I have just come back from a university laboratory that wants a wheeled reception and security robot for its foyers and corridors. It has no arms. It greets visitors by screen and voice, reads their cards, and turns its head and camera towards them. Out of hours it patrols, and raises the alarm with red lights that can be seen from any side. They want 30 a year at a middle price. Their own technicians will look after it with hand tools, and want to reach the fuses without taking off the body covers.

It works indoors on dry, hard floors. The buildings have door sills 12.7 mm high, 5 degree ramps and open stairs, which it must never drive down.

- Size: under 1.1 m tall, so that staff can see over it, and within 600 mm wide and 700 mm long for the lift. Two people must be able to lift it, so 60 kg at most.
- Pace: at least 0.5 m/s on patrol.
- Head: at least 80 degrees to either side, from straight ahead in under 2 seconds.
- Supply: 24 V, to suit their charging bench, with at most 250 W at full load and three hours of patrol on a charge.
- People lean on it: 150 N down on the head, or 150 N down on one shoulder. The front must take 140 N low down, when the robot drives itself against something fixed.
- Touch: if front or rear meets a person's leg, it must come to rest within the give of whatever touched them.
- Power loss or emergency stop: it must stand still on the ramp. A guard must then be able to free it without tools and push it away by hand.

They also want a clear place for a name on the front, at about shin height. How it is made, and who supplies what, is open.

## Design

**1. What the building asks of the wheels**

I budget 48 kg, but work the wheel loads at 495 N (about 50 kg) to leave room for cables. On the 5 degree ramp the slope pulls 495 × sin 5° = 43 N. Accelerating at 0.5 m/s² adds 25 N. On 200 mm wheels that makes 68 N × 0.1 m / 2 = 3.4 N m a wheel, before rolling losses.

Each wheel gets a 60 W brushless motor and a 50:1 gearhead: 0.191 N m × 50 × 0.73 efficiency = 7 N m rated. At 3,000 rpm the wheel turns at 60 rpm, which is 0.63 m/s.

**2. Keeping the tyres down on a sill**

Two driven wheels on the middle line let the robot turn on the spot. With the axle 150 mm further forward and one caster behind, the tail corner would sweep a radius of about 520 mm instead of 390. So I use one caster ahead and one behind, 190 mm from the axle.

A rigid axle fails here: with the front caster on a 12.7 mm sill, the drive wheels would hang 6 to 7 mm in the air. Springing the casters instead would let a tall robot nod when touched. So the casters are rigid and the drive axle is sprung. It trails on two 6 mm steel arms from pivots 190 mm ahead, drops 13 mm and rises 15. A 30 mm square aluminium beam ties the arms.

Each spring is squeezed from 88 to 54 mm and gives about 67 N. With the axle's own weight, the tyres carry about 285 N. Thrust adds to this, because the pivot is 54 mm up: 54/190 = 0.28 N for each newton.

Climbing the sill starts at 142 N × 49 mm = 7 N m a wheel. I estimate 9.6 N m, since this torque also presses the tyre down through its arm, against 13 N m peak and a 16 N m gearhead.

**3. Taking the wheel load off the gearhead**

The wheel's middle lies 50 mm outside the gearhead's face. A steel stub axle therefore runs in two 6005 bearings, 24 mm between centres, in a turned aluminium housing. The outer one carries 142 × 37/24 = 219 N, against a static rating of about 6 kN. The keyed gearhead shaft only turns the axle.

**4. A nose that feels a leg**

A foam strip on the nose would feel only its own 32 mm of height and would cover the low obstacle sensors. Instead the whole front half of the skirt slides back 18 mm on two ball guides. After 3 mm, at about 12 N, it opens a switch. At the end of its travel it rests on the base plate, which takes the 140 N. The tail has a foam contact strip with 45 mm of give after switching.

Spring-applied brakes hold 0.1 N m × 50 = 5 N m a wheel, or 100 N together, against 43 N on the ramp. They drop in 0.05 s and then slow the robot at about 1.85 m/s², since the spinning rotors add to its 50 kg. It stops in about 4 mm from a 0.06 m/s creep, 14 mm from 0.15 m/s in reverse, and 140 mm from full speed. So it creeps near anything its rangers see. A twist-lock pull knob at the rear lifts both brakes without power. As the robot could then run off down a ramp, and the knob sits only 358 mm up, a grip at hip height must replace it, freeing the brakes only while it is squeezed.

**5. Seeing the stairs**

Four angled sensors look at the floor about 300 mm beyond the front caster and 260 beyond the rear one. They slow the robot or forbid reversing. Eight more in the base plate stop it, 74 mm before the leading caster and 115 before each tyre. Four of them lie behind the axle, since in reverse the angled ones would otherwise watch alone.

**6. A frame that the covers hang on**

Four 16 mm square aluminium posts stand on a 6 mm aluminium plate. A welded frame would need a fixture and straightening; here the tapped holes set every height. Two 12 V 18 Ah batteries sit low on the plate. Two flat shelves carry the electronics.

**7. Turning the head round its own cables**

A motor under the head would block the cables. A stepper at the side drives a belt from a 15 to a 60 tooth pulley, and the spindle keeps a 22 mm bore.

A 1.8 kg ball of 127 mm radius has an inertia of about 0.02 kg m². Reaching 60 degrees a second in 0.2 s takes 0.1 N m, against 1 N m rated. If a 150 N hand slips to the ball's edge, the two 6906 bearings, 21 mm between centres, see about 0.9 kN each, against a static rating of about 4.5 kN.

**8. Lights, screen and name**

One beacon would be hidden by the head from some sides, so two stand behind the shoulders, 382 mm apart. A 7 inch touch screen sits in the chest, with a card reader below it. The loudspeakers are in the rear hatch. The nose has a recess for a 312 mm wide name panel.

**9. Thirty sets of covers a year**

- Skirt and torso: ABS, vacuum-formed. Moulding tools are too dear for 30 sets, and printing shells this large is slow. The 1.1 degree flanks ask for pre-stretched sheet and collapsible plugs. The wall is 3 mm nominal and thinner in the corners.
- Head shells, tanks, pods and hatch: sintered PA12, which forms laps and screw wells without tools.
- Brackets, shelves and arms: laser-cut, and bent where needed.
- Posts, axle beam and pivot blocks: sawn from bar, then drilled and tapped in jigs.
- Housings, axles, spindle and pulley: turned; the pulley's grooves are then milled.
- Bought: gearmotors, wheels, casters, guides, bearings, batteries, computer, screen, sensors and beacons.

**10. Cables**

Cables rise tied to bars between the posts and pass through a guarded slot in the upper shelf. Each skirt half has one coiled trunk, so that it can slide off before it is unplugged. The four rear floor sensors plug into a distributor on the base plate, and share one cable from there. Motor cables run free above the beam so that the axle can swing.

**Order of assembly**

1. Fit pivot blocks, casters, posts and spring rods to the base plate.
2. Build the axle with its motors and wheels, lower it over the posts, fit the pivot screws and wind down the springs.
3. Add batteries, switches, guides and skirt angles.
4. Add waist plates, harness bars, the loaded shelves, side rails and the neck; lay the cables.
5. Slide on tail, hood and torso; add pods and the back shell with its beacons.
6. Build the head, then close the hatch and fuse door.

For service, the hatch opens on the control board, computer ports and belt. A battery comes out over its caster once the skirt half, waist plate and battery bar are off.

**Check against the brief**

- Height, width, length: met, at 980, 498 and 620 mm against 1,100, 600 and 700, before the casters move apart.
- Mass: not shown. The budget of 48 kg leaves 12 for cables, ballast, scanner and grips, still to be worked out; to be weighed. Two people have nothing to lift it by yet.
- Pace: met in the open, 0.63 m/s against 0.5, but missed in doorways.
- Ramp: met, 3.4 N m plus losses against 7, or 4.1 at 60 kg.
- Sill: to be tested. The front caster needs an estimated 135 N of thrust and a tyre friction of about 0.42, and the tyres themselves need about 0.56 to climb the sill's edge, so a dusty floor may defeat it; casters and tyres must then be larger.
- Head: met, 90 degrees each way in about 1.5 s plus 0.2 for starting and stopping, against 2.
- 24 V: met, with 2 × 12 V. Whether their bench fits the three-pole charging socket must be asked.
- 250 W: to be tested, with no margin. The motors take 2 × 3.8 A × 24 V = 182 W, and the listed units bring this to about 243 W before the pan motor, sensors and losses. On a sill, 9.6 N m takes about 5.2 A a motor, or 250 W for the wheels alone at full speed. So the power board measures the battery's current, and the controller caps the total by slowing the wheels. The other listed units take 61 W, and I allow 20 W for the pan motor, sensors and losses, which leaves the wheels 169 W. At full speed 2 × 9.6 N m × 6.3 rad/s / 0.73 = 166 W goes into the gearheads and 84 W is lost in the motors; at half speed that makes 83 + 84 = 167 W. At 60 kg a sill takes 11.5 N m a wheel, or 300 W at full speed, of which 198 W goes into the gearheads; then only a third of the speed is left, at 66 + 102 = 168 W. How quickly the cap acts is to be tested.
- Three hours: to be tested. 24 V × 18 Ah = 432 Wh covers 300 Wh at an estimated 100 W on patrol, but lead batteries give less than their rating at 4 A, and less again with age.
- 150 N on head or shoulder: the robot stays upright, as 150 N × 0.2 m = 30 N m at the shoulder's edge faces the tyres' 285 N × 0.2 m = 57; the thin shells are to be tested.
- 140 N on the nose: the base plate takes it; the formed wall is to be tested.
- Touch: to be tested when creeping and reversing. On the level 4 mm faces 15 mm of give when creeping, and 14 faces 45 when reversing. Down the ramp it gains 0.04 m/s before the brakes drop. At 60 kg, or 64 with the rotors, they then slow it at (100 - 51) / 64 = 0.77 m/s², so it runs 4 + 7 = 11 mm creeping and 9 + 23 = 32 reversing. Creeping at 0.15 m/s and reversing at 0.3 would take 26 and 71 mm there even at 50 kg; the price is slow going through doorways, until the scanner can limit the creep to what lies ahead. Missed at full speed, where 140 mm faces 15 mm, if the rangers overlook something. A costly safety laser scanner must slow it to a creep before it reaches a leg; the nose must make room for it without hiding the name.
- Stairs: covered by the layout both ways; to be tested on dark and shiny floors. In reverse the floor sensors leave 115 mm before a tyre and 74 before the rear caster, but only 32 until that caster has swung round. The robot needs 14 mm to stop on the level and 32 down the ramp at 60 kg, so there is no margin there at first: until the caster has swung round, it must reverse at 0.06 m/s, which takes 11 mm. Turning beside an edge has to be worked out.
- Standing on the ramp: met, 100 N against 43, or 51 at 60 kg.
- Freeing it without tools: missed on a ramp, where the locked knob would let the robot run off. Where the grip sits, what holds it and how its cable gets there have to be worked out. How hard it is to push against the 50:1 gearheads, with one hand squeezing the grip, and whether that tips it on the ramp, is to be tested.
- Screen and cards: fitted, but too low (see below). Voice: to be tested, since the loudspeakers face rearward and may have to move to the chest.
- Fuses: partly missed. The branch fuses and a 15 A main fuse lie on the power board, behind a four-screw door, but the two 25 A main fuses are under the body covers. Those must stay at the batteries to guard the leads, so a way to reach them from outside has to be worked out. The 15 A one carries the capped 250 W / 24 V = 10.4 A, and is there to blow before them; whether it does so in a dead short is to be tested.
- Hand tools: enough for covers, boards and batteries, held by screws and nuts; the bearings need a press, so they are changed as whole units with their housings.
- Alarm lights: met, as the 260 mm wide head can't hide both beacons. Name: met, 120 to 234 mm up, but to be checked again with the scanner in the nose.
- Price: not costed; to be done, scanner included, before release.

Two more points stay open. The sprung axle leaves only 124 N on the front caster and 85 N on the rear one. So 124 × 0.38 = 47 N m rocks the robot back, and 85 × 0.38 = 32 N m rocks it forward, which is only about 35 N of push at the head. To keep it from toppling onto someone, the casters must stand further apart, with ballast low down and stiffer axle springs, so that the tyres keep their share of the load. How much has to be worked out within 700 mm and 60 kg, and tested on the ramp; sills get harder, at up to 9.6 × 60/50 = 11.5 N m a wheel against 13 peak. And the low build puts the screen's middle at 516 mm, and the card reader's at 366, so standing visitors look down at one and stoop to the other. A taller chest, within 1.1 m, has to be worked out.

**Open points**

The model that follows doesn't yet have the longer base with its ballast and springs, the scanner, the brake grip, the lifting grips, the taller chest or a way to the main fuses from outside. All hold up its release.

design.py (build123d, millimetres) builds the pieces and their assembly, and ends with product, the parts list, where each made piece names the folder of its shop programs. Its other words: bodies: what moves as one, the first standing still; joins: how the copies of a body hold; joints: a tree, each at 0 in the pose drawn; stops: copies that meet at the end of a range; couples: gears, screws, belts and cables; followers: pushed along until they touch; rolls: how it runs on the floor; springs: their two ends; cables: drawn only; order: each copy with the way it comes from, and how far; show: about six seconds of the product at work; along: threaded on before the wire is fixed; yearly: how many are made in a year; spec: the ratings, loads, sizes and flows of such a product; drives: what moves each axis; tools: tool points with their payload. Part 1 of 4:

FILE: design.py
import math
from functools import cache

from build123d import *


# ---------------------------------------------------------------- skin
WALL = 3
DRAFT = 1.1  # flanks of skirt and torso
SKIRT_W, SKIRT_FOOT, SKIRT_TOP, FENDER_R = 498, 30, 261, 52
NOSE_Y, NOSE_R, BOW, BOW_X = -280, 160, 20, 200  # the nose falls back by BOW at BOW_X from the middle
TAIL_Y, TAIL_R = 280, 200
SKIRT_SEAM, SKIRT_STEP, LEAD_IN = -52, 5.5, 1  # the tail lies 2.5 inside the hood, as each is formed within 1.2 a side; the inner rim of each lap has a lead-in
HOOD_TRAVEL = 18  # the hood is the front bumper: it slides back over the tail
SKIRT_LAP, LAP_NOTCH_W = 14, 364  # the tail reaches under the hood, except beneath the scoop
STRIP_T, STRIP_H, STRIP_W, STRIP_LEAD_X, STRIP_LEAD_D = 65, 32, 460, 110, 5  # foam contact strip across the tail; it switches after 4 and gives 45 more
TAIL_RANGER_Z, TAIL_RANGER_SUNK = 76, 0.9  # over the strip
LOOM_RISE, LOOM_CLIPS_X, JUNCTION_X, JUNCTION_SIZE = 27, (-165, -75, 75), 165, (40, 20, 12)  # the leads in each half of the skirt run along its end wall, above the rangers
RUNNER_L, RUNNER_H, RUNNER_T, RUNNER_NIB = 100, 12, 12, 8  # bonded into each flank of the large shells
SCOOP_Y, SCOOP_Z, SCOOP_R, SCOOP_W, SCOOP_SPLAY = -58, 86, 165, 320, 45
LEDGE_Z, LEDGE_SLOPE, SCOOP_ROOT_R, SCOOP_RIM_R = 102, 14, 3, 8
PANEL_W, PANEL_T, PANEL_FROM, PANEL_TO = 312, 2, 12, 64  # degrees up the scoop
WELL_W, WELL_FRONT, WELL_REAR, WELL_R = 296, -110, 114, 15  # the frame's way through skirt and torso
TORSO_W, TORSO_EDGE_R, TORSO_FOOT, TORSO_TOP, BELLY_Y = 394, 9, 270, 764, -250
CHEST = [(-229, TORSO_FOOT, 18), (-256, 385, 330), (-221, 618, 300), (-184, 711, 40), (114, 729, 18), (120, TORSO_TOP, 12)]  # y, z, radius
TORSO_SEAM, BACK_Y, BACK_LAP, BACK_PLAY, BACK_DRAFT, BACK_EDGE_R = 147, 160, 8, 2.5, 3, 7  # the back shell plugs into the torso's rim
SERVICE_W, SERVICE_SPANS = 200, [(447, 735), (303, 407)]  # openings behind hatch and door
DOOR_Z, DOOR_H = 361, 140
NECK_HOLE_D, COLLAR_D, SHIELD_T = 140, 110, 2
POD_Y, POD_Z, POD_D, POD_FACE_D, POD_H, POD_EDGE_R = -35, 520, 300, 232, 37, 6
POD_SCREW_Y, POD_SCREW_Z, POD_SPIGOT_D, POD_CABLE_Y, POD_CABLE_D = 55, 55, 9, -147, 14
TANK_X, TANK_D, TANK_TOP, TANK_H, TANK_NOSE = 191, 112, 762, 365, 85
TANK_Y = BACK_Y + TANK_D / 2
TANK_FIX, TANK_SCREWS_Z, TANK_CABLE_Z, TANK_CABLE_D = 28, (-35, -245), -70, 10
SEAT_T, BEACON_D, BEACON_H, BEACON_CROWN_R, BEACON_PCD = 5, 76, 78, 32, 50
HATCH_W, HATCH_H, HATCH_D = 268, 330, 85
STOP_Z, SPEAKER_X, SPEAKER_Z, SPEAKER_PITCH, FAN_Z, FAN_PITCH = 118, 72, 95, 54, -32, 71.5  # on the hatch
HEAD_Z, DOME_R, BOWL_R, BAND_R, CREST_R = 851, 127, 123, 130, 129
BOWL_FOOT, BAND_FOOT, BAND_TOP, LIP_R = -110, -23, 2, 120.5  # from the head's centre
BROW = [(132, BAND_FOOT), (121, 68), (91, 120)]  # radius and height of the brow plate's arc
BROW_FOOT_W, BROW_TOP_W = 78, 58
VISOR_T, VISOR_ARC, VISOR_TOP, VISOR_FOOT = 2, 70, -12, -57  # degrees round and below the head's centre
VISOR_FIELD_W, VISOR_RELIEF, LENSLET_D, LENSLET_PITCH = 56, 0.5, 5, 4  # a plain middle field between two of lenslets, their pitch in degrees
SOUND_HOLES, SOUND_HOLE_D, SOUND_HOLE_DIP = (44, 47, 50), 2, 15  # for the microphone, under the band; degrees from the front and down
EYE_Z, EYE_D, EYE_T, HEAD_LAMP_Z, HEAD_LAMP_D, HEAD_LAMP_TILT = 14, 15, 2, 76, 28, 18
SCREEN_Z, SCREEN_W, SCREEN_H, BEZEL_T, GLASS_W, GLASS_H = 516, 158, 115, 6, 148, 96
SCREEN_BODY, SCREEN_WINDOW, VESA = (144, 100, 22), (146, 103), 75  # VESA 75
STRAP_W, STRAP_WINDOW = 95, (58, 44)
SCREEN_PAD, SCREEN_PAD_X, SCREEN_PAD_FITTED = (12, 80, 6), 88, 4.2  # foam, squeezed 30%; it takes up 1 mm more or less of wall
VISITOR_Z, CHEST_RANGER_Z, READER_Z, READER_W = 673, 411, 366, 38
RANGER_W, RANGER_H, SKIRT_RANGER_Z, CORNER_RANGER, CORNER_TURN = 9, 17, 53, (232, -245), 43
BUTTONS_Y, BUTTON_Z, KEY_Y, CHARGE_Y, KEY_Z = (34, 64, 94, 124), 703, 50, -28, 298
RELEASE_X, RELEASE_Z = 168, 358  # the brakes' release knob, in the back shell

# ---------------------------------------------------------------- base
PLATE_W, PLATE_T, PLATE_R, PLATE_TOP = 470, 6, 50, 38
PLATE_END, PLATE_BOW_R = -NOSE_Y - WALL - HOOD_TRAVEL - 0.2, BOW_X**2 / (2 * BOW)  # its ends are bowed like the nose, which comes to rest on the front one
WHEEL_D, TYRE_T, WHEEL_W, TRACK, NOTCH_X, NOTCH_L = 200, 14, 36, 400, 176, 196
AXLE_Z, GEARHEAD_X = WHEEL_D / 2, 150
GEARHEAD, GEARHEAD_PCD, GEARHEAD_PILOT, SHAFT_D, SHAFT_L = 80, 94, 34, 15, 32  # 80 mm gearmotor
KEY_W, KEY_L, KEY_SEAT, KEY_RISE = 5, 22, 3, 2.3  # DIN 6885, with its depth in shaft and hub
SEAT_D, SPIGOT_D, FLANGE_D, BARREL_D, FLANGE_PCD, SPACER_L = 47, 54, 76, 56, 66, 12  # for bearings 6005 and 6906
AXLE_D, AXLE_BEARING_W, AXLE_BEARINGS_Z, HUB_FACE, HUB_PCD, HUB_PILOT = 25, 12, (7, 31), 56, 42, 26
AXLE_FLANGE_T, SPIGOT_HOLE = 8, SPIGOT_D + 0.6
BEARING_GRIP = 0.01  # the ring that is pressed: k5 on the axles, M7 in the neck; the other slides (H7, h6)
AXLE_GROOVE = (23.9, 5.7, 7)  # DIN 471: diameter, from, to
HOUSING_GROOVE, PILOT_RING_L = (49.5, 5.15, 7), 4.5  # DIN 472; the pilot ring has 0.75 of end play, for the arm's thickness
CASTER_Y, CASTER_H, CASTER_WHEEL_D, CASTER_TRAIL, CASTER_PITCH, CASTER_HOLE_D = 190, 85, 65, 21, 46, 114
STEEL_T, BRIDGE_SPAN, BRIDGE_L, BRIDGE_W, BRIDGE_FIX = 3, 118, 180, 70, (81, 20)
# The frame stands on two rigid casters, and the drive axle trails on two sprung arms: it drops 13 and rises 15, for a 12.7 sill and the foot of a 5 degree ramp (8).
# Springs (2 x 67 N) and the axle's weight press the tyres down with 285 N of the robot's 495, 7 N more a mm of rise, and 0.3 N more for each N of thrust (less, of braking).
# The casters take the rest, so that it takes 47 N m to rock it back and 32 N m forward, and more as it leans. A caster climbs the sill with 135 N of thrust.
ARM_T, ARM_RISE, ARM_DROOP, PIVOT_Y, PIVOT_Z, PIVOT_D, PIVOT_BOSS_R = 6, 4.5, 4, -190, 54, 10, 13
PIVOT_BLOCK, PIVOT_FIX, PIVOT_PLAY, PIVOT_SHOULDER, BUSH_FLANGE = (20, 40, 30), 24, 0.5, 10, 1  # for shoulder screws ISO 7379
BEAM, BEAM_Y, BEAM_Z, BEAM_FIX, BEAM_TAP = 30, -25, 161, 18, 16  # square bar from arm to arm, over the motors; it keeps the axle level
SPRING_X, SPRING_Y, SPRING_FOOT, SPRING_SEAT_W, SPRING_SEAT_HOLE = 126, 64, 78, 34, 11
SPRING_D, SPRING_WIRE, SPRING_COILS, SPRING_FREE, SPRING_FITTED = 26, 2.2, 9, 88, 54
GUIDE_D, GUIDE_FLANGE, STOP_WASHER, SPRING_ROD_L = 19, 5, (18, 1.6), 145  # the nut is right on the rod before it meets the free spring
SLIDE_X, SLIDE_Y, SLIDE_RAIL, SLIDE_FIX, CARRIAGE, CARRIAGE_FIX, CARRIAGE_THREAD = 222, -160, (12, 95, 8), 75, (27, 45.4, 13), 20, 3.5  # the hood's ball guides, MGN12H
HOOD_ANGLE_W, HOOD_ANGLE_FOOT, HOOD_ANGLE_H, HOOD_ANGLE_FIX = 70, 40, 30, (46, 17)
# Plunger switches open 5 into their stroke of 24. Two, pressed in by 2, hold the hood forward; the third opens when the axle has dropped by 10.5, as when the robot rears against a table or a knee.
SWITCH_D, SWITCH_NOSE, SWITCH_TAIL, PLUNGER_D, PLUNGER_TIP, PLUNGER_STROKE = 12, 9, 28, 6, 30, 24
SWITCH_ANGLE, SWITCH_FIX, SWITCH_PITCH, HOOD_SWITCH_X, DROOP_SWITCH_Y, DROOP_GAP = (32, 30, 36), 22, 16, 110, -64, 2
FLOOR_SENSORS_AT, FLOOR_SENSOR_D, FLOOR_SENSOR_L = [(s * x, end * y) for end in (-1, 1) for s in (-1, 1) for x, y in ((45, 243), (195, 115))], 12, 35  # beyond each caster, and before and behind each tyre
CLIP_SIZE, CLIP_ROOM, POST_CLIPS_Z = (16, 16, 1), (13, 4.4), (110, 195)  # adhesive clips for three leads
BATTERY, BATTERY_Y, TERMINAL, TRAY_T, TRAY_H, BAR_T, BAR_W, ROD_X, ROD_L = (181, 77, 167), 92, (72, 24), 1.5, 14, 6, 20, 98, 190
FUSE_PITCH = 66
ANGLE_T, ANGLE_W, ANGLE_FOOT, ANGLE_H, ANGLE_FIX, ANGLES_Y = 2, 30, 32, 34, 22, (115, 175)

# ---------------------------------------------------------------- frame and electrics
POST, POST_X, POST_Y, POST_TOP, POST_TAP = 16, 122, 94, 650, 16  # square bar; its tapped holes set the height of all that it carries
CORNER_W, CORNER_LEG, CORNER_FIX = 20, 40, 30
ALU_T, ALU_R, FLANGE_H, FLANGE_FIX, RAIL_L = 3, 4, 30, 20, 208
SHELF_FRONT, SHELF_REAR, POWER_Z, COMPUTER_Z, SLOT_Y, SLOT_SIZE = -195, 130, 312, 440, 24, (150, 18)
SHELF_PLAY, SHELF_FIX = 2, (104, 121)  # a side, between the posts; the screws into the bearers
BACK_SCREWS_Z, HATCH_SCREWS_Z, DOOR_SCREWS_Z, STUD_L = (560,), (470, 604), (322, 396), 10
WAIST_Z, WAIST_H = 257, 42
HARNESS_Z, HARNESS_H, TIE_Y, TIE_W, TIE_IN, TIE_OUT = 330, 32, 60, 21, 7.6, 8.6  # cable ties, each round cables on both faces of a bar
# Four edge sensors see the floor 300 beyond the front caster and 260 beyond the rear one. Where it lies over 25 low (a step, or a ramp's crest) the robot creeps ahead at 0.06 m/s, and won't reverse.
# The floor sensors in the base plate stop it at a drop of 22, which the skirt clears: 74 before the leading caster (32 until it has swung round) and 115 before a tyre. It takes turns at 0.3 m/s at most.
EDGE_DIP, EDGE_SPLAY, EAR_Y, EAR_L, EAR_FIX = 43, 17, 110, 43, 26
EDGE_SLOT = (32, 45, 10)  # width, length and corner of their windows in the torso's floor and the back shell
EDGE_SENSOR, EDGE_FIX, EDGE_PITCH = (11, 32, 20), 14, 25.4  # its holes lie EDGE_FIX behind the lenses
DRIVER_AT, DRIVER_PITCH = [(-52, -125), (52, -125)], 109
CONTACTOR_AT, CONTACTOR_PITCH, CONVERTER_AT, CONVERTER_PITCH = (-55, -10), 58, (50, -10), 64
COMPUTER_AT, COMPUTER_PITCH, COMPUTER_SIZE = (0, -92), (140, 190), (190, 180, 62)
BOARD_T, BOARD_R, BOARD_LIFT = 1.6, 3, 7
POWER_AT, POWER_SIZE, POWER_FIX = (0, 82), (190, 80), [(x, y) for x in (-86, 0, 86) for y in (-14, 14)]
POWER_SOCKETS = {"charge": (-81, 31), "battery": (-58, 31), "key": (-33, 31), "stop": (-15, 31), "coil": (0, 31), "left brake": (12, 31), "right brake": (24, 31), "converter": (42, 29),
                 "computer": (62, 31), "screen": (77, 31), "contactor": (-58, -31), "left driver": (-34, -31), "right driver": (-17, -31), "control": (40, -31), "release": (70, -31)}
CONTROL_AT, CONTROL_SIZE, CONTROL_FIX = (0, 83), (160, 88), [(x, y) for x in (-56, 56) for y in (-24, 24)]
CONTROL_SOCKETS = {"hood": (-68, -37), "tail": (-51, -37), **{f"ranger {i + 4}": (-34 + 12 * i, -37) for i in range(3)}, "visitor": (6, -37), **{f"edge {i + 1}": (30 + 12 * i, -37) for i in range(4)},
                   "buttons": (-67, 37), "serial": (-52, 37), "home": (-40, 37), "head": (-28, 37), "beacon 1": (-16, 37), "beacon 2": (-6, 37), "fan": (4, 37), "stepper": (34, 37), "supply": (62, 37),
                   "rear floor": (-60, 10), "driver 1": (-73, 0), "driver 2": (73, 0), **{f"floor {i + 1}": (-32 + 10 * i, -26) for i in range(4)}, **{f"switch {i + 1}": (-71, -15 - 7 * i) for i in range(3)}}
LAMP_SIZE, LAMP_FIX, LAMP_SOCKETS = (86, 36), [(-21, 0), (21, 0)], {"in": (37, 0), "head lamp": (-37, 0)}

# ---------------------------------------------------------------- neck and head
NECK_PLATE_W, NECK_PLATE_L, NECK_PLATE_T = 270, 214, 4
NECK_Z = POST_TOP + NECK_PLATE_T
SPINDLE_D, SPINDLE_BORE, NECK_BEARING_W, NECK_BEARINGS_Z, SPINDLE_TOP, SPINDLE_PCD = 30, 22, 9, (-1, 20), 50, 46
NECK_GROOVE = (49.5, 29, 30.85)  # DIN 472: diameter, from, to
SPINDLE_THREAD, SPINDLE_RELIEF, SPINDLE_FLAT = (1.5, -38, -25), (27.6, -25, -22), (14, -13, -7)  # M30 x 1.5 for shaft nut KMK6
BELT_PITCH, BELT_W, BELT_T, MOTOR_TEETH, HEAD_TEETH, BELT_CENTRES, TOOTH_W, TOOTH_DEPTH = 5, 9, 1.2, 15, 60, 86.3, 3.3, 2.2  # HTD 375-5M
MOTOR_PULLEY_D, HEAD_PULLEY_D = (round(n * BELT_PITCH / math.pi - 1.14, 1) for n in (MOTOR_TEETH, HEAD_TEETH))
PULLEY_FOOT, PULLEY_TOP, SET_SCREW_Z = -26, -14, -10
STEPPER, STEPPER_L, STEPPER_PITCH, STEPPER_PILOT, TENSION = 42, 47, 31, 22, 5  # NEMA 17
PAN, STOP_PIN_R, PAN_STOP_R, PAN_STOP_ANGLE, BUFFER_D = 90, 40, 44, 108.3, 12.5  # the pin's rubber meets steel stops 5 degrees past the travel
HOME_Y, HOME_PITCH = -65, 24
HUB_Z = NECK_Z + SPINDLE_TOP
HUB_D, HUB_H, HUB_WEB, HUB_WALL, BOWL_PCD, COLLAR_SCREW_Z = 103.6, HEAD_Z + BOWL_FOOT - HUB_Z, 6, 8, 95, 20
CARRIER_T, CARRIER_W, CAMERA_PITCH = 2, 54, 28
CARRIER = [(26, HUB_Z + HUB_WEB - HEAD_Z), (-30, HUB_Z + HUB_WEB - HEAD_Z), (-30, -80), (-80, -30), (-80, 36)]  # y, z of its front face
DOME_SCREWS, DOME_SCREW_Z = (30, 90, 150), -11  # degrees round the back of the band

CLEAR = {3: 3.4, 4: 4.5, 5: 5.5, 6: 6.6, 12: 12.5}
SHELL_CLEAR = {3: 3.8, 4: 5, 5: 6.5}  # in formed and printed shells
CLINCH_HOLE = {3: 4.2, 4: 5.4, 5: 6.4, 6: 8.7}
STANDOFF_HOLE, TAPPING_PILOT, GLUE_GAP = 4.2, 2.3, 0.19
UP, DOWN, LEFT, RIGHT, FRONT, REAR = (0, 0, 1), (0, 0, -1), (-1, 0, 0), (1, 0, 0), (0, -1, 0), (0, 1, 0)
SIDES = (-1, 1)
LOW, HIGH = (Align.CENTER, Align.CENTER, Align.MIN), (Align.CENTER, Align.CENTER, Align.MAX)
CUT = Mode.SUBTRACT


# ================================================================ helpers
def sin(degrees):
    return math.sin(math.radians(degrees))


def cos(degrees):
    return math.cos(math.radians(degrees))


def tan(degrees):
    return math.tan(math.radians(degrees))


def at(point, way=UP, across=None):
    """A place whose z points along way."""
    way = Vector(way).normalized()
    across = Vector(across or (REAR if abs(way.X) > 0.9 else RIGHT))
    return Plane(Vector(point), x_dir=across - way * across.dot(way), z_dir=way).location


def spots(points, z=0, way=UP):
    return [at((x, y, z), way) for x, y in points]


def circle_of(pcd, count=4, start=45):
    return [(pcd / 2 * cos(start + 360 * i / count), pcd / 2 * sin(start + 360 * i / count)) for i in range(count)]


def grid(dx, dy, centre=(0, 0)):
    return [(centre[0] + x, centre[1] + y) for x in sorted({-dx / 2, dx / 2}) for y in sorted({-dy / 2, dy / 2})]


def shifted(points, by):
    return [(x + by[0], y + by[1]) for x, y in points]


def radial(angle, r, z):
    return at((r * cos(angle), r * sin(angle), z), (cos(angle), sin(angle), 0), UP)


def on(frames, places):
    return [frame * place for frame in frames for place in places]


def lifted(places, by):
    return [place * Pos(0, 0, by) for place in places]


def behind(places, depth):
    """The far mouth of each hole, looking out of it."""
    return [place * Pos(0, 0, -depth) * Rot(180, 0, 0) for place in places]


def holes(places, d, depth, point=False):
    with Locations(*places):
        Cylinder(d / 2, depth, align=HIGH, mode=CUT)
    if point:
        with Locations(*lifted(places, -depth)):
            Cone(0, d / 2, d / 2 / tan(59), align=HIGH, mode=CUT)


def blind_threads(places, d, core, depth):
    """Tapped to depth, and drilled a diameter deeper."""
    holes(places, d, depth)
    holes(places, core, depth + d, point=True)


def countersunk(places, d, depth):
    holes(places, CLEAR[d], depth)
    with Locations(*places):
        Cone(d / 2, 1.12 * d, 0.62 * d, align=HIGH, mode=CUT)


def rod(d, z0, z1, mode=Mode.ADD):
    with Locations((0, 0, z0)):
        Cylinder(d / 2, z1 - z0, align=LOW, mode=mode)


def block(w, l, z0, z1, r=0, centre=(0, 0), mode=Mode.ADD):
    with BuildSketch(Plane.XY.offset(z0)) as base:
        with Locations(centre):
            RectangleRounded(w, l, r) if r else Rectangle(w, l)
    extrude(base.sketch, z1 - z0, mode=mode)


def rounded(plane, corners):
    """A polygon; a corner's third number is its radius."""
    with BuildSketch() as sketch:
        Polygon(*[c[:2] for c in corners], align=None)
        for u, v, *r in corners:
            if r:
                fillet(sketch.vertices().sort_by_distance((u, v, 0))[0], r[0])
    face = sketch.sketch.face()
    return plane * (face if face.normal_at().Z > 0 else -face)


def chamfered(profile):
    """Radius and height of each corner of a turned section; a corner's third number is its chamfer."""
    points = []
    for i, (r, z, *c) in enumerate(profile):
        ways = [Vector(profile[k % len(profile)][:2]) - Vector(r, z) for k in (i - 1, i + 1)]
        points += [(r + c[0] * w.X / w.length, z + c[0] * w.Y / w.length) for w in ways] if c else [(r, z)]
    return points


def turned(profile, mode=Mode.ADD):
    revolve(rounded(Plane.XZ, chamfered(profile)), Axis.Z, mode=mode)


def sleeve(bore, d, z0, z1, c=0.3):
    return [(bore / 2, z0, c), (d / 2, z0, c), (d / 2, z1, c), (bore / 2, z1, c)]


def groove(inner, outer, z0, z1):
    turned([(inner / 2, z0), (outer / 2, z0), (outer / 2, z1), (inner / 2, z1)], CUT)


def folded(plane, line, t, r, width, corner):
    """A bent strip, symmetric about the plane: line is one of its faces, and the metal lies to the left of it."""
    points = [Vector(p) for p in line]
    ways = [(b - a).normalized() for a, b in zip(points, points[1:])]
    lefts = [Vector(-w.Y, w.X) for w in ways]
    near, far = [line[0]], [tuple(points[0] + lefts[0] * t)[:2]]
    for i, p in enumerate(points[1:-1]):
        outside = ways[i].cross(ways[i + 1]).Z > 0
        q = p + (lefts[i] + lefts[i + 1]) * (t / (1 + lefts[i].dot(lefts[i + 1])))
        near.append((p.X, p.Y, r + t * outside))
        far.append((q.X, q.Y, r + t * (not outside)))
    near.append(line[-1])
    far.append(tuple(points[-1] + lefts[-1] * t)[:2])
    tips = [plane.from_local_coords(points[i] + lefts[i] * (t / 2) + Vector(0, 0, s * width / 2)) for i in (0, -1) for s in SIDES]
    with BuildPart() as strip:
        extrude(rounded(plane, near + far[::-1]), width / 2, both=True)
        if corner:
            fillet([min(strip.edges(), key=lambda e: (e.center() - tip).length) for tip in tips], corner)
    return strip.part


def slot_cut(place, w, h, depth):
    with BuildSketch(Plane(place)) as slot:
        SlotOverall(max(w, h), min(w, h), rotation=90 * (h > w))
    extrude(slot.sketch, depth, both=True, mode=CUT)


def window_cut(place, w, h, r, depth):
    with BuildSketch(Plane(place)) as window:
        RectangleRounded(w, h, r)
    extrude(window.sketch, depth, both=True, mode=CUT)


# ================================================================ places that several pieces share
def flank_x(y):
    return TORSO_W / 2 + (y - BELLY_Y) * tan(DRAFT)


def flank(side, y, z):
    return at((side * flank_x(y), y, z), (side * cos(DRAFT), -sin(DRAFT), 0), (0, side, 0))


def chest(z):
    """On a straight stretch of the chest."""
    (y0, z0, _), (y1, z1, _) = next((a, b) for a, b in zip(CHEST, CHEST[1:]) if a[1] < z <= b[1])
    return at((0, y0 + (y1 - y0) * (z - z0) / (z1 - z0), z), (0, z0 - z1, y1 - y0))


def shoulder(y):
    """On the torso's top."""
    (y0, z0, _), (y1, z1, _) = CHEST[3:5]
    return at((0, y, z0 + (z1 - z0) * (y - y0) / (y1 - y0)), (0, z0 - z1, y1 - y0))


def arm_z(y, z, angle):
    """The height at y of a swing arm's face that is level at z, when the arm has swung up by angle."""
    return PIVOT_Z + (y - PIVOT_Y) * tan(angle) + (z - PIVOT_Z) / cos(angle)


def end_wall(end, x, z):
    """On the inside of the nose (end -1) or the tail; z points into the skirt and x along the wall, to the right."""
    inset, reach, radius = (WALL, -NOSE_Y, NOSE_R) if end < 0 else (SKIRT_STEP + WALL, TAIL_Y, TAIL_R)
    r, rise = radius - inset, z - SKIRT_TOP + radius
    lean = max(DRAFT, math.degrees(math.asin(rise / r)))
    back = BOW * (x / BOW_X) ** 2 + inset + (z - SKIRT_FOOT) * tan(DRAFT) + r * (1 - cos(lean - DRAFT)) / cos(DRAFT)
    return at((x, end * (reach - back), z), (-2 * BOW * x / BOW_X**2, -end, -tan(lean)))


def ear(end):
    """Between an edge sensor's screws, on the outer face of a harness bar's ear; x runs along the beam."""
    along, out = Vector(end * cos(EDGE_SPLAY), 0, sin(EDGE_SPLAY)), Vector(-end * sin(EDGE_SPLAY), 0, cos(EDGE_SPLAY))
    return at(Vector(end * EAR_Y, 0, 0) + along * EAR_FIX + out * ALU_T, out, along * cos(EDGE_DIP) + Vector(0, -sin(EDGE_DIP), 0))


def beam_on(sensor, wall):
    """Where an edge sensor's beam passes through a flat wall."""
    return Plane(wall).intersect(Axis(sensor.position, Plane(sensor).z_dir))


def runner(seat, end, shift):
    """A runner on the top edge of an angle or rail, whose z points at the shell; its nib meets the front (end -1) or the rear of it, shift along y from the seat."""
    origin = (seat * Pos(0, 0, -RUNNER_T / 2 - 0.1)).position + Vector(0, end * shift, 0)
    out = Plane(seat).z_dir
    return at(origin, out * (-end * math.copysign(1, out.X)), (0, -end, 0))


AXLES = [at((s * GEARHEAD_X, 0, AXLE_Z), (s, 0, 0), (0, s, 0)) for s in SIDES]
GEARHEAD_HOLES = spots(circle_of(GEARHEAD_PCD), ARM_T)
HOUSING_HOLES, AXLE_FLANGE = circle_of(FLANGE_PCD, start=0), ARM_T + AXLE_FLANGE_T
POSTS = grid(2 * POST_X, 2 * POST_Y)
PIVOTS = [at((s * (GEARHEAD_X - BUSH_FLANGE - PIVOT_PLAY), PIVOT_Y, PIVOT_Z), (s, 0, 0)) for s in SIDES]  # on the blocks' outer faces
PIVOT_BLOCKS_AT = grid(2 * PIVOTS[1].position.X - PIVOT_BLOCK[0], 0, (0, PIVOT_Y))
PLATE_SUNK = spots(POSTS + [p for c in PIVOT_BLOCKS_AT for p in grid(0, PIVOT_FIX, c)], -PLATE_T, DOWN)
BEAM_HOLES = grid(BEAM_FIX, BEAM_FIX)
SPRINGS_AT = grid(2 * SPRING_X, 0, (0, SPRING_Y))
BRIDGES = spots(grid(0, 2 * CASTER_Y), PLATE_TOP)
BRIDGE_HOLES = grid(2 * BRIDGE_FIX[0], 2 * BRIDGE_FIX[1])
CASTER_HOLES = grid(CASTER_PITCH, CASTER_PITCH)
RODS = grid(2 * ROD_X, 2 * BATTERY_Y)
CORNERS = [Location((x + math.copysign(POST / 2, x), y, PLATE_TOP), (0, 0, 180 * (x < 0))) for x, y in POSTS]
ANGLE_X = SKIRT_W / 2 - WALL / cos(DRAFT) - (PLATE_TOP - SKIRT_FOOT) * tan(DRAFT)
ANGLES = [Location((s * (ANGLE_X - SKIRT_STEP), y, PLATE_TOP), (0, 0, 180 * (s < 0))) for s in SIDES for y in ANGLES_Y]
ANGLE_NUT = at((-ANGLE_FIX * tan(DRAFT), 0, ANGLE_FIX), (cos(DRAFT), 0, sin(DRAFT)))
SLIDES, SLIDE_HOLES = spots(grid(2 * SLIDE_X, 0, (0, SLIDE_Y)), PLATE_TOP), grid(0, SLIDE_FIX)
HOOD_ANGLE_X = ANGLE_X - CARRIAGE[2] * tan(DRAFT)
HOOD_ANGLES = [Location((s * HOOD_ANGLE_X, SLIDE_Y, PLATE_TOP + CARRIAGE[2]), (0, 0, 180 * (s < 0))) for s in SIDES]
HOOD_ANGLE_HOLES = spots(grid(CARRIAGE_FIX, CARRIAGE_FIX, (SLIDE_X - HOOD_ANGLE_X, 0)), ANGLE_T)
HOOD_ANGLE_NUTS = [at((-HOOD_ANGLE_FIX[1] * tan(DRAFT), s * HOOD_ANGLE_FIX[0] / 2, HOOD_ANGLE_FIX[1]), Plane(ANGLE_NUT).z_dir) for s in SIDES]
SKIRT_NUTS = on(HOOD_ANGLES, HOOD_ANGLE_NUTS) + on(ANGLES, [ANGLE_NUT])
SKIRT_SCREWS = lifted(SKIRT_NUTS, WALL)
ANGLE_TOP, HOOD_ANGLE_TOP = (at((-high * tan(DRAFT), 0, high), Plane(ANGLE_NUT).z_dir) for high in (ANGLE_H, HOOD_ANGLE_H))
SKIRT_RUNNERS = [runner(place * HOOD_ANGLE_TOP, -1, HOOD_ANGLE_W / 2) for place in HOOD_ANGLES] + [runner(place * ANGLE_TOP, 1, ANGLE_W / 2) for place in ANGLES[1::2]]
SWITCH_HOLE, SWITCH_FEET = at((0, 0, SWITCH_FIX), RIGHT), spots(grid(0, SWITCH_PITCH, (-SWITCH_FIX, 0)), STEEL_T)
HOOD_SWITCH_Y = end_wall(-1, HOOD_SWITCH_X, PLATE_TOP + SWITCH_FIX).position.Y + PLUNGER_TIP + 0.03
SWITCH_ANGLES = [at((s * HOOD_SWITCH_X, HOOD_SWITCH_Y, PLATE_TOP), UP, FRONT) for s in SIDES] + [at((GEARHEAD_X, DROOP_SWITCH_Y, PLATE_TOP + DROOP_GAP + PLUNGER_TIP), LEFT, DOWN)]
EARTH = (-POST_X - 14, -TIE_Y - 8)
PLATE_TAPS = {d: [tuple(p.position)[:2] for p in places] for d, places in {
    3: on(SLIDES, spots(SLIDE_HOLES)), 4: on(SWITCH_ANGLES[:2], SWITCH_FEET), 6: spots(SPRINGS_AT), FLOOR_SENSOR_D: spots(FLOOR_SENSORS_AT),
    5: on(BRIDGES, spots(BRIDGE_HOLES)) + spots(RODS + [EARTH]) + on(CORNERS, [Pos(CORNER_FIX, 0, 0)]) + on(ANGLES, [Pos(-ANGLE_FIX, 0, 0)])}.items()}
SPRING_TOP = SPRING_FOOT + SPRING_FITTED
GUIDE_L = round(SPRING_TOP - arm_z(SPRING_Y + GUIDE_D / 2 - 0.3, SPRING_FOOT, ARM_RISE) - 0.05, 1)
DROOP_STOP_Z = arm_z(SPRING_Y + STOP_WASHER[0] / 2, SPRING_FOOT - ARM_T, -ARM_DROOP)
BATTERY_TOP = PLATE_TOP + TRAY_T + BATTERY[2]
SHELF_W = 2 * (POST_X - SHELF_PLAY) - POST
POST_FACE_Y = POST_Y + POST / 2
SHELF_HOLES = grid(2 * SHELF_FIX[0], 2 * SHELF_FIX[1])
BEARERS = [Location((0, end * POST_FACE_Y, z - ALU_T), (0, 0, 180 * (end < 0))) for z in (POWER_Z, COMPUTER_Z) for end in SIDES]
BEARER_HOLES = [at((s * POST_X, ALU_T, -FLANGE_FIX), REAR) for s in SIDES]
BEARER_NUTS = spots(grid(2 * SHELF_FIX[0], 0, (0, SHELF_FIX[1] - POST_FACE_Y)))
POWER_SHELF_NUTS = [p for c in DRIVER_AT for p in grid(0, DRIVER_PITCH, c)] + grid(CONTACTOR_PITCH, 0, CONTACTOR_AT) + grid(0, CONVERTER_PITCH, CONVERTER_AT)
COMPUTER_NUTS = grid(*COMPUTER_PITCH, COMPUTER_AT)
RAIL_X = POST_X + POST / 2
RAILS = [Location((s * RAIL_X, 0, POD_Z + z - s * FLANGE_FIX), (0, 180 * (s < 0), 0)) for s in SIDES for z in (-POD_SCREW_Z, POD_SCREW_Z)]
RAIL_HOLES = [at((ALU_T, y, -FLANGE_FIX), RIGHT) for y in (-POST_Y, POST_Y)]
RAIL_FACE = Pos(-RAIL_X, 0, 0) * flank(1, POD_Y, FLANGE_FIX) * Pos(0, 0, -WALL)
RAIL_NUTS = on([RAIL_FACE], spots([(x, 0) for x in (-POD_SCREW_Y, 0, POD_SCREW_Y)]))
UPPER_RAIL_TOPS = {-1: POD_Z + POD_SCREW_Z + FLANGE_FIX + ALU_T / 2, 1: POD_Z + POD_SCREW_Z - FLANGE_FIX + FLANGE_H}  # the left rails lie upside down
TORSO_RUNNERS = [runner(flank(s, -RAIL_L / 2 - 0.3, z) * Pos(0, 0, -WALL), -1, 0) for s, z in UPPER_RAIL_TOPS.items()]
HARNESS_BARS = [at((s * RAIL_X, 0, HARNESS_Z), (s, 0, 0), (0, s, 0)) for s in SIDES]
EARS = [ear(end) for end in SIDES]
EAR_HOLES = on(EARS, spots(grid(0, EDGE_PITCH)))
EDGE_SENSORS = on(HARNESS_BARS, on(EARS, [at((EDGE_FIX, 0, EDGE_SENSOR[0] / 2), RIGHT, UP)]))  # z is the beam
TORSO_FLOOR, BACK_FACE = at((0, CHEST[0][0], TORSO_FOOT), (0, -sin(DRAFT), -cos(DRAFT))), at((0, BACK_Y, 0), REAR)
FLOOR_WINDOWS = [at(beam_on(p, TORSO_FLOOR * Pos(0, 0, -WALL / 2)), DOWN) for p in EDGE_SENSORS if p.position.Y < 0]
BACK_WINDOWS = [at(beam_on(p, BACK_FACE * Pos(0, 0, -WALL / 2)), REAR) for p in EDGE_SENSORS if p.position.Y > 0]
PODS = [flank(s, POD_Y, POD_Z) * Rot(0, 0, 180 * (s < 0)) for s in SIDES]
POD_HOLES = spots(grid(2 * POD_SCREW_Y, 2 * POD_SCREW_Z))
POD_RANGER = at((-(POD_D + POD_FACE_D) / 4, 0, POD_H / 2), (-POD_H, 0, (POD_D - POD_FACE_D) / 2), UP)
SKIRT_RANGERS = [at((0, NOSE_Y + 0.5, SKIRT_RANGER_Z), FRONT)] + [at((s * CORNER_RANGER[0], CORNER_RANGER[1], SKIRT_RANGER_Z), (s * sin(CORNER_TURN), -cos(CORNER_TURN), 0)) for s in SIDES]
TAIL_RANGERS = lifted([Location((0, 0, TAIL_RANGER_Z - SKIRT_RANGER_Z), (0, 0, 180)) * place for place in SKIRT_RANGERS], -SKIRT_STEP - TAIL_RANGER_SUNK)
STRIP_Z = SKIRT_FOOT + 1 + STRIP_H / 2
STRIP_LEAD = at(end_wall(1, STRIP_LEAD_X, STRIP_Z).position + Vector(0, WALL, 0), REAR)
LOOM_Z = {-1: SKIRT_RANGER_Z + LOOM_RISE, 1: TAIL_RANGER_Z + LOOM_RISE}
CHEST_RANGER, READER = at((0, BELLY_Y, CHEST_RANGER_Z), FRONT), at((0, BELLY_Y, READER_Z), FRONT)
SCREEN, VISITOR = chest(SCREEN_Z), chest(VISITOR_Z)
BUTTONS, KEY, CHARGE = [flank(-1, y, BUTTON_Z) for y in BUTTONS_Y], flank(-1, KEY_Y, KEY_Z), flank(-1, CHARGE_Y, KEY_Z)
TORSO_SCREWS = on(PODS, spots(grid(0, 2 * POD_SCREW_Z)))
TORSO_HOLES = {SHELL_CLEAR[4]: TORSO_SCREWS, POD_SPIGOT_D + 0.5: on(PODS, POD_HOLES), 12.2: BUTTONS, 16.2: [KEY, CHARGE], POD_CABLE_D: [flank(s, POD_CABLE_Y, POD_Z) for s in SIDES]}
TORSO_REAR_FOOT = TORSO_FOOT - (TORSO_SEAM - CHEST[0][0]) * tan(DRAFT)
BACK_STANDOFFS, HATCH_STANDOFFS, DOOR_STANDOFFS = ([at((s * POST_X, POST_FACE_Y, z), REAR) for z in levels for s in SIDES] for levels in (BACK_SCREWS_Z, HATCH_SCREWS_Z, DOOR_SCREWS_Z))
STANDOFFS = BACK_STANDOFFS + HATCH_STANDOFFS + DOOR_STANDOFFS
STANDOFF_L = BACK_Y - WALL - POST_FACE_Y
TANKS = [Location((s * TANK_X, TANK_Y, TANK_TOP), (0, 0, 90 * (s < 0))) for s in SIDES]
TANK_SCREWS = [at((s * (TANK_X - TANK_FIX), BACK_Y, TANK_TOP + z), REAR) for s in SIDES for z in TANK_SCREWS_Z]
TANK_CABLES = [at((s * (TANK_X - TANK_FIX), BACK_Y, TANK_TOP + TANK_CABLE_Z), REAR) for s in SIDES]
RELEASE = at((RELEASE_X, BACK_Y, RELEASE_Z), REAR)
BACK_HOLES = {16.2: [RELEASE], SHELL_CLEAR[5]: lifted(STANDOFFS, STANDOFF_L + WALL), SHELL_CLEAR[4]: TANK_SCREWS, TANK_CABLE_D: TANK_CABLES}
SEAT_SCREW = radial(45, TANK_D / 2 - 0.5, -7)
BEACONS = lifted(TANKS, SEAT_T)
HATCH_Z = TORSO_TOP - HATCH_H / 2
HATCH, DOOR = at((0, BACK_Y, HATCH_Z), REAR, LEFT), at((0, BACK_Y, DOOR_Z), REAR, LEFT)
HATCH_WELLS = spots([(s * POST_X, z - HATCH_Z) for z in HATCH_SCREWS_Z for s in SIDES])
HATCH_INSIDE = HATCH_D - WALL - 6
SPEAKERS, FAN = spots(grid(2 * SPEAKER_X, 0, (0, SPEAKER_Z)), HATCH_INSIDE, DOWN), at((0, FAN_Z, HATCH_INSIDE), DOWN)
HATCH_BOSSES = on(SPEAKERS, spots(grid(SPEAKER_PITCH, SPEAKER_PITCH))) + on([FAN], spots(grid(FAN_PITCH, FAN_PITCH)))
NECK, HUB, HEAD = Pos(0, 0, NECK_Z), Pos(0, 0, HUB_Z), Pos(0, 0, HEAD_Z)
PAN_STOPS = [(s * PAN_STOP_R * sin(PAN_STOP_ANGLE), -PAN_STOP_R * cos(PAN_STOP_ANGLE)) for s in SIDES]
STEPPER_HOLES = grid(STEPPER_PITCH, STEPPER_PITCH, (BELT_CENTRES, 0))
HOME_HOLES = grid(HOME_PITCH, 0, (0, HOME_Y))
SPINDLE_HOLES, DOWEL = circle_of(SPINDLE_PCD), (SPINDLE_PCD / 2, 0)
SET_SCREW = at((0, 24, SET_SCREW_Z), REAR)
COLLAR_SCREWS = [radial(a, HUB_D / 2, COLLAR_SCREW_Z) for a in (-90, 30, 150)]
LAMP_SEAT = at((0, (CARRIER[2][0] + CARRIER[3][0]) / 2, (CARRIER[2][1] + CARRIER[3][1]) / 2), (0, -1, -1))
CAMERA = at((0, CARRIER[3][0], EYE_Z), FRONT)
EYE = at((0, -130.2, EYE_Z), FRONT)
HEAD_LAMP = at((0, -118, HEAD_LAMP_Z), (0, -cos(HEAD_LAMP_TILT), sin(HEAD_LAMP_TILT)))
DOME_FIXES = [radial(a, LIP_R, DOME_SCREW_Z) for a in DOME_SCREWS]
POWER_BOARD, CONTROL_BOARD, LAMP_BOARD = Pos(*POWER_AT, POWER_Z + BOARD_LIFT), Pos(*CONTROL_AT, COMPUTER_Z + BOARD_LIFT), HEAD * LAMP_SEAT * Pos(0, 0, 10 - CARRIER_T)


# ================================================================ skin
@cache
def skirt_form(inset):
    """The skirt as a solid, inset from its outside: a bowed side profile between leaning flanks, with rolled fenders."""
    reach, lean = SKIRT_W / 2 + 5, tan(DRAFT)
    with BuildPart() as form:
        sections = []
        for x in (-reach, 0, reach):
            back, top = BOW * (x / BOW_X) ** 2 + inset - SKIRT_FOOT * lean, SKIRT_TOP - inset
            sections.append(rounded(Plane.YZ.offset(x), [(NOSE_Y + back, 0), (TAIL_Y - back, 0), (TAIL_Y - back - top * lean, top, TAIL_R - inset), (NOSE_Y + back + top * lean, top, NOSE_R - inset)]))
        loft(sections)
        for s in SIDES:
            split(bisect_by=Plane((s * (SKIRT_W / 2 - inset), 0, SKIRT_FOOT), z_dir=(-s, 0, -lean)))
        fillet([e for f in form.faces().filter_by(lambda f: abs(f.normal_at().X) > 0.99) for e in f.edges() if e.center().Z > 1], FENDER_R - inset)
    return form.part


def scoop(inset):
    """What the nose's recess takes away: a barrel with splayed sides above a sloping ledge."""
    r, half, deep = SCOOP_R - inset, SCOOP_W / 2 + inset * tan((90 - SCOOP_SPLAY) / 2), 90
    wide = half + deep * tan(SCOOP_SPLAY)
    with BuildPart() as recess:
        with BuildSketch(Plane.XY.offset(SCOOP_Z)):
            Polygon((-half, SCOOP_Y - r), (-wide, SCOOP_Y - r - deep), (wide, SCOOP_Y - r - deep), (half, SCOOP_Y - r), align=None)
        revolve(axis=Axis((0, SCOOP_Y, SCOOP_Z), LEFT), revolution_arc=120)
        split(bisect_by=Plane((0, NOSE_Y, LEDGE_Z), z_dir=(0, -sin(LEDGE_SLOPE), cos(LEDGE_SLOPE))).offset(-inset))
        roots = [e for e in recess.edges() if e.center().Y < SCOOP_Y and math.hypot(e.center().Y - SCOOP_Y, e.center().Z - SCOOP_Z) < r + deep - 1]
        fillet(roots, SCOOP_ROOT_R + inset)
    return recess.part


@cache
def hood_form(inset):
    end = Plane((0, SKIRT_SEAM + 8, SKIRT_TOP), z_dir=(0, -cos(4), -sin(4)))
    with BuildPart() as form:
        add(skirt_form(inset))
        split(bisect_by=end)
        add(scoop(inset), mode=CUT)
        fillet([e for e in form.edges(Select.NEW) if end.to_local_coords(e.center()).Z > 1], SCOOP_RIM_R - inset)
    return form.part


def lap_outline(inset, y):
    """The tail's section where it laps under the hood."""
    foot, top = SKIRT_FOOT - 10, SKIRT_TOP - SKIRT_STEP - inset
    half = lambda z: SKIRT_W / 2 - SKIRT_STEP - inset - (z - SKIRT_FOOT) * tan(DRAFT)
    r = FENDER_R - SKIRT_STEP - inset
    return rounded(Plane.XZ.offset(-y), [(-half(foot), foot), (half(foot), foot), (half(top), top, r), (-half(top), top, r)])


WELL = at((0, (WELL_FRONT + WELL_REAR) / 2, SKIRT_TOP))
HOOD_WELL, LAP_Y = Pos(0, -HOOD_TRAVEL, 0) * WELL, SKIRT_SEAM - SKIRT_LAP
LAP_NOTCH, LAP_NOTCH_SIZE = at((0, LAP_Y + 3, SKIRT_TOP)), (LAP_NOTCH_W, 2 * (SKIRT_LAP + HOOD_TRAVEL), 8)


@cache
def make_skirt_hood():
    with BuildPart() as hood:
        add(hood_form(0))
        add(hood_form(WALL), mode=CUT)
        split(bisect_by=Plane.XY.offset(SKIRT_FOOT))
        split(bisect_by=Plane.XZ.offset(-SKIRT_SEAM))
        window_cut(HOOD_WELL, WELL_W, WELL_REAR - WELL_FRONT, WELL_R, 40)
        for place in SKIRT_RANGERS:
            slot_cut(place, RANGER_W, RANGER_H, 8)
        holes(lifted(SKIRT_SCREWS[:4], 1), SHELL_CLEAR[5], WALL + 2)
    return hood.part


@cache
def make_skirt_tail():
    with BuildPart() as lead_in:
        extrude(lap_outline(-2, LAP_Y), LEAD_IN + 0.5, both=True)
        loft([lap_outline(2 * LEAD_IN + 0.5, LAP_Y - LEAD_IN - 0.5), lap_outline(-0.5, LAP_Y + LEAD_IN + 0.5)], ruled=True, mode=CUT)
    with BuildPart() as tail:
        add(skirt_form(SKIRT_STEP))
        add(skirt_form(SKIRT_STEP + WALL), mode=CUT)
        split(bisect_by=Plane.XY.offset(SKIRT_FOOT))
        split(bisect_by=Plane.XZ.offset(-LAP_Y), keep=Keep.BOTTOM)
        add(lead_in.part, mode=CUT)
        window_cut(WELL, WELL_W, WELL_REAR - WELL_FRONT, WELL_R, 40)
        window_cut(LAP_NOTCH, *LAP_NOTCH_SIZE, 40)
        for place in TAIL_RANGERS:
            slot_cut(place, RANGER_W, RANGER_H, 8)
        holes(lifted(SKIRT_SCREWS[4:], 1), SHELL_CLEAR[5], WALL + 2)
        holes(lifted([STRIP_LEAD], 1), STRIP_LEAD_D, WALL + 2)
    return tail.part


@cache
def make_shell_runner():
    """Its shell slides on, resting on it, until the nib stops it over the screw holes."""
    with BuildPart() as strip:
        outline = [(0, 0), (RUNNER_L - 8, 0), (RUNNER_L, 4), (RUNNER_L, RUNNER_H, 2), (-RUNNER_NIB, RUNNER_H, 2), (-RUNNER_NIB, -RUNNER_NIB, 2), (0, -RUNNER_NIB)]
        extrude(rounded(Plane.XY, outline), RUNNER_T / 2, both=True)
    return strip.part


@cache
def make_name_panel():
    """Curved about the x axis, like the scoop that it is bonded into."""
    with BuildPart() as panel:
        with BuildSketch(Plane.XY):
            with Locations((0, -SCOOP_R - 0.05 - PANEL_T / 2)):
                Rectangle(PANEL_W, PANEL_T)
        revolve(axis=Axis((0, 0, 0), LEFT), revolution_arc=PANEL_TO - PANEL_FROM)
    return panel.part


@cache
def torso_form(inset):
    """The torso as a solid, inset from its outside: the chest's profile between two flanks."""
    end = BACK_Y + 40
    side = rounded(Plane.YZ, [(end, TORSO_FOOT - (end - CHEST[0][0]) * tan(DRAFT)), (end, TORSO_TOP + (end - CHEST[-1][0]) * tan(DRAFT)), *CHEST[::-1]])
    side = offset(side, -inset, mode=Mode.PRIVATE) if inset else side
    with BuildPart() as form:
        extrude(side, TORSO_W, both=True)
        for s in SIDES:
            split(bisect_by=Plane(flank(s, 0, 0)).offset(-inset), keep=Keep.BOTTOM)
        fillet([e for f in form.faces().filter_by(lambda f: abs(f.normal_at().X) > 0.99) for e in f.edges() if e.center().Y < end - 10], TORSO_EDGE_R - inset)
        half, front = WELL_W / 2 + WALL - inset, WELL_FRONT - WALL + inset
        wide, r = half + (end - front) * tan(DRAFT), WELL_R + WALL - inset
        extrude(rounded(Plane.XY.offset(TORSO_FOOT + 10), [(-wide, end), (-half, front, r), (half, front, r), (wide, end)]), -50)  # trimmed off, it leaves the well with a lip
        fillet([e for e in form.edges(Select.NEW) if e.center().Y < end - 10], 6 + inset)
        split(bisect_by=Plane((0, front, TORSO_FOOT - 22), z_dir=(0, sin(3), cos(3))))
    return form.part


NECK_HOLE = at(shoulder(0).position)
SCREEN_HOLE = at(SCREEN * Pos(0, 0, -WALL / 2) * Vertex(0, 0, 0), FRONT)


@cache
def make_torso_shell():
    with BuildPart() as torso:
        add(torso_form(0))
        add(torso_form(WALL), mode=CUT)
        split(bisect_by=Plane.XZ.offset(-TORSO_SEAM))
        holes(lifted([NECK_HOLE], 15), NECK_HOLE_D, 30)
        split(bisect_by=Plane.XY.offset(TORSO_REAR_FOOT))
        window_cut(SCREEN_HOLE, *SCREEN_WINDOW, 4, 15)
        window_cut(READER, READER_W, READER_W, 3, 10)
        slot_cut(CHEST_RANGER, RANGER_W, RANGER_H, 8)
        for place in FLOOR_WINDOWS:
            window_cut(place, *EDGE_SLOT, 4)
        holes(lifted([VISITOR], 1), 16.2, WALL + 2)
        for d, places in TORSO_HOLES.items():
            holes(lifted(places, 1), d, WALL + 2)
    return torso.part


@cache
def make_neck_shield():
    """The dark floor of the gap round the collar; it keeps fingers from the belt."""
    with BuildPart() as shield:
        rod(NECK_HOLE_D + 24, -SHIELD_T, 0)
        rod(COLLAR_D + 6, -SHIELD_T, 0, CUT)
    return shield.part

@cache
def back_form(inset, past=0):
    """A shallow tray that plugs into the torso's rim."""
    shrink, rim, gap = inset - past * tan(BACK_DRAFT), TORSO_SEAM - BACK_LAP, WALL + BACK_PLAY
    top, foot = TORSO_TOP + (rim - CHEST[-1][0]) * tan(DRAFT) - gap, TORSO_FOOT - (rim - CHEST[0][0]) * tan(DRAFT) + gap
    with BuildPart() as form:
        with BuildSketch(Plane(at((0, rim - past, (top + foot) / 2), REAR))):
            RectangleRounded(2 * (flank_x(rim) - gap - shrink), top - foot - 2 * shrink, TORSO_EDGE_R - shrink)
        extrude(amount=BACK_Y - rim - inset + past, taper=BACK_DRAFT)
        fillet(form.faces().sort_by(Axis.Y)[-1].edges(), BACK_EDGE_R - inset)
    return form.part


SERVICE_HOLES = [(at((0, BACK_Y, (foot + top) / 2), REAR), top - foot) for foot, top in SERVICE_SPANS]


@cache
def make_back_shell():
    with BuildPart() as back:
        add(back_form(0))
        chamfer(back.faces().sort_by(Axis.Y)[0].edges(), LEAD_IN)
        add(back_form(WALL, 5), mode=CUT)
        for place, high in SERVICE_HOLES:
            window_cut(place, SERVICE_W, high, WELL_R, 8)
        for place in BACK_WINDOWS:
            window_cut(place, *EDGE_SLOT, 4)
        for d, places in BACK_HOLES.items():
            holes(places, d, WALL)
    return back.part


@cache
def make_fuse_door():
    """Over the power board's fuses and sockets."""
    with BuildPart() as door:
        block(HATCH_W, DOOR_H, 0, WALL, 6)
        holes(spots([(s * POST_X, z - DOOR_Z) for z in DOOR_SCREWS_Z for s in SIDES], WALL), SHELL_CLEAR[5], WALL)
    return door.part


@cache
def make_pod():
    slant = math.hypot(POD_H, (POD_D - POD_FACE_D) / 2) / POD_H
    with BuildPart() as pod:
        revolve(rounded(Plane.XZ, [(0, POD_H), (POD_FACE_D / 2, POD_H, POD_EDGE_R), (POD_D / 2 - 1.5, 1.6), (POD_D / 2 - 1.5, 0), (POD_D / 2 - WALL * slant, 0),
                                   (POD_FACE_D / 2 - 1.3, POD_H - WALL, POD_EDGE_R - WALL), (0, POD_H - WALL)]), Axis.Z)
        with Locations(*POD_HOLES):  # screw wells
            Cylinder(7.5, POD_H - 1, align=LOW)
        with Locations(*POD_HOLES):  # spigots, with a lead-in
            Cylinder(POD_SPIGOT_D / 2, WALL - 1.5, align=HIGH)
        with Locations(*lifted(POD_HOLES, 1.5 - WALL)):
            Cone(POD_SPIGOT_D / 2 - 0.6, POD_SPIGOT_D / 2, 0.6, align=HIGH)
        holes(lifted(POD_HOLES, POD_H), 10, POD_H - WALL)
        holes(lifted(POD_HOLES, WALL), SHELL_CLEAR[4], 2 * WALL)
        slot_cut(POD_RANGER, RANGER_W, RANGER_H, 6)
    return pod.part


def tank_form(inset):
    """A round tank with a bullet end; its square corner seats on the back shell."""
    r, straight = TANK_D / 2 - inset, TANK_H - TANK_NOSE
    with BuildPart() as form:
        with BuildSketch(Plane.XZ):
            with BuildLine():
                Polyline((0, inset - TANK_H), (0, -inset), (r, -inset), (r, -straight))
                Spline((r, -straight), (0, inset - TANK_H), tangents=[(0, -1), (-1, 0)], tangent_scalars=(1.2, 0.9))
            make_face()
        revolve(axis=Axis.Z, revolution_arc=360)
        extrude(rounded(Plane.XY.offset(-inset), [(0, 0), (-r, 0), (-r, -r, 6 - inset), (0, -r)]), -(straight - 5 - 2 * inset))
    return form.part


@cache
def make_tank():
    flats = lambda z: [at((-TANK_FIX, -TANK_D / 2, z), FRONT), at((-TANK_D / 2, -TANK_FIX, z), LEFT)]
    inserts = [p for z in TANK_SCREWS_Z for p in flats(z)]
    with BuildPart() as tank:
        add(tank_form(0))
        add(tank_form(WALL - 0.5), mode=CUT)
        holes([(0, 0, 0)], TANK_D - 2 * WALL, WALL)
        with Locations(*lifted(inserts, -1)):
            Cylinder(6, 9, align=HIGH)
        holes(inserts, 5, 10)
        holes(flats(TANK_CABLE_Z), TANK_CABLE_D, WALL)
        holes(lifted([SEAT_SCREW], 1), 7, 1)
        holes([SEAT_SCREW], CLEAR[3], WALL)
    return tank.part


@cache
def make_beacon_seat():
    spigot = TANK_D / 2 - WALL - 0.5
    with BuildPart() as seat:
        turned([(6, 0), (spigot - WALL, 0), (spigot - WALL, -13), (spigot, -13, 0.8), (spigot, 0), (TANK_D / 2, 0), (TANK_D / 2, SEAT_T, 1.5), (6, SEAT_T)])
        with Locations(SEAT_SCREW * Pos(0, 0, -WALL - 0.8)):
            Cylinder(4.5, 8, align=HIGH)
        holes([SEAT_SCREW], TAPPING_PILOT, 12)
        holes(spots(circle_of(BEACON_PCD, 3), SEAT_T), SHELL_CLEAR[4], SEAT_T)
    return seat.part


@cache
def make_hatch():
    """Between the tanks, with stop button, loudspeakers and fan."""
    with BuildPart() as hatch:
        block(HATCH_W, HATCH_H, 0, HATCH_D, 6)
        fillet(hatch.faces().sort_by(Axis.Z)[-1].edges(), 5)
        block(HATCH_W - 2 * WALL, HATCH_H - 2 * WALL, 0, HATCH_D - WALL, 3, mode=CUT)
        block(HATCH_W - 12, WALL, TORSO_SEAM + 1 - BACK_Y, 0, centre=(0, (HATCH_H - WALL) / 2))  # lip over the back shell
        with Locations(*HATCH_WELLS):
            Cylinder(10, HATCH_D - 1, align=LOW)
        holes(lifted(HATCH_WELLS, HATCH_D), 12, HATCH_D - WALL)
        holes(lifted(HATCH_WELLS, WALL), SHELL_CLEAR[5], WALL)
        with Locations(*HATCH_BOSSES):
            Cylinder(4, 7, align=HIGH)
        holes(HATCH_BOSSES, TAPPING_PILOT, 7.5)
        holes([(0, STOP_Z, HATCH_D)], 22.3, WALL)
        with BuildSketch(Plane.XY.offset(HATCH_D)):
            for centre, r in [(p.position, 26) for p in SPEAKERS] + [(FAN.position, 38)]:
                for y in range(-(r // 7) * 7, r, 7):
                    with Locations((centre.X, centre.Y + y)):
                        SlotOverall(2 * math.sqrt(r * r - y * y), 3.5)
        extrude(amount=-WALL, mode=CUT)
    return hatch.part


@cache
def make_collar():
    with BuildPart() as collar:
        turned(sleeve(HUB_D + 0.6, COLLAR_D, 1, HUB_H, 0.6))
        holes(lifted(COLLAR_SCREWS, 4), 6.4, 1.3)
        holes(lifted(COLLAR_SCREWS, 4), CLEAR[3], 5)
    return collar.part


def sector(inner, outer, top, foot, arc):
    """A patch of a spherical shell that faces the front."""
    with BuildPart() as patch:
        with BuildSketch(Plane.XZ.rotated((0, 0, -90 - arc / 2))):
            with BuildLine():
                near, far = (CenterArc((0, 0), r, foot, top - foot) for r in (inner, outer))
                Line(near @ 0, far @ 0)
                Line(near @ 1, far @ 1)
            make_face()
        revolve(axis=Axis.Z, revolution_arc=arc)
    return patch.part


def ball_r(radius, z):
    return math.sqrt(radius**2 - z**2)
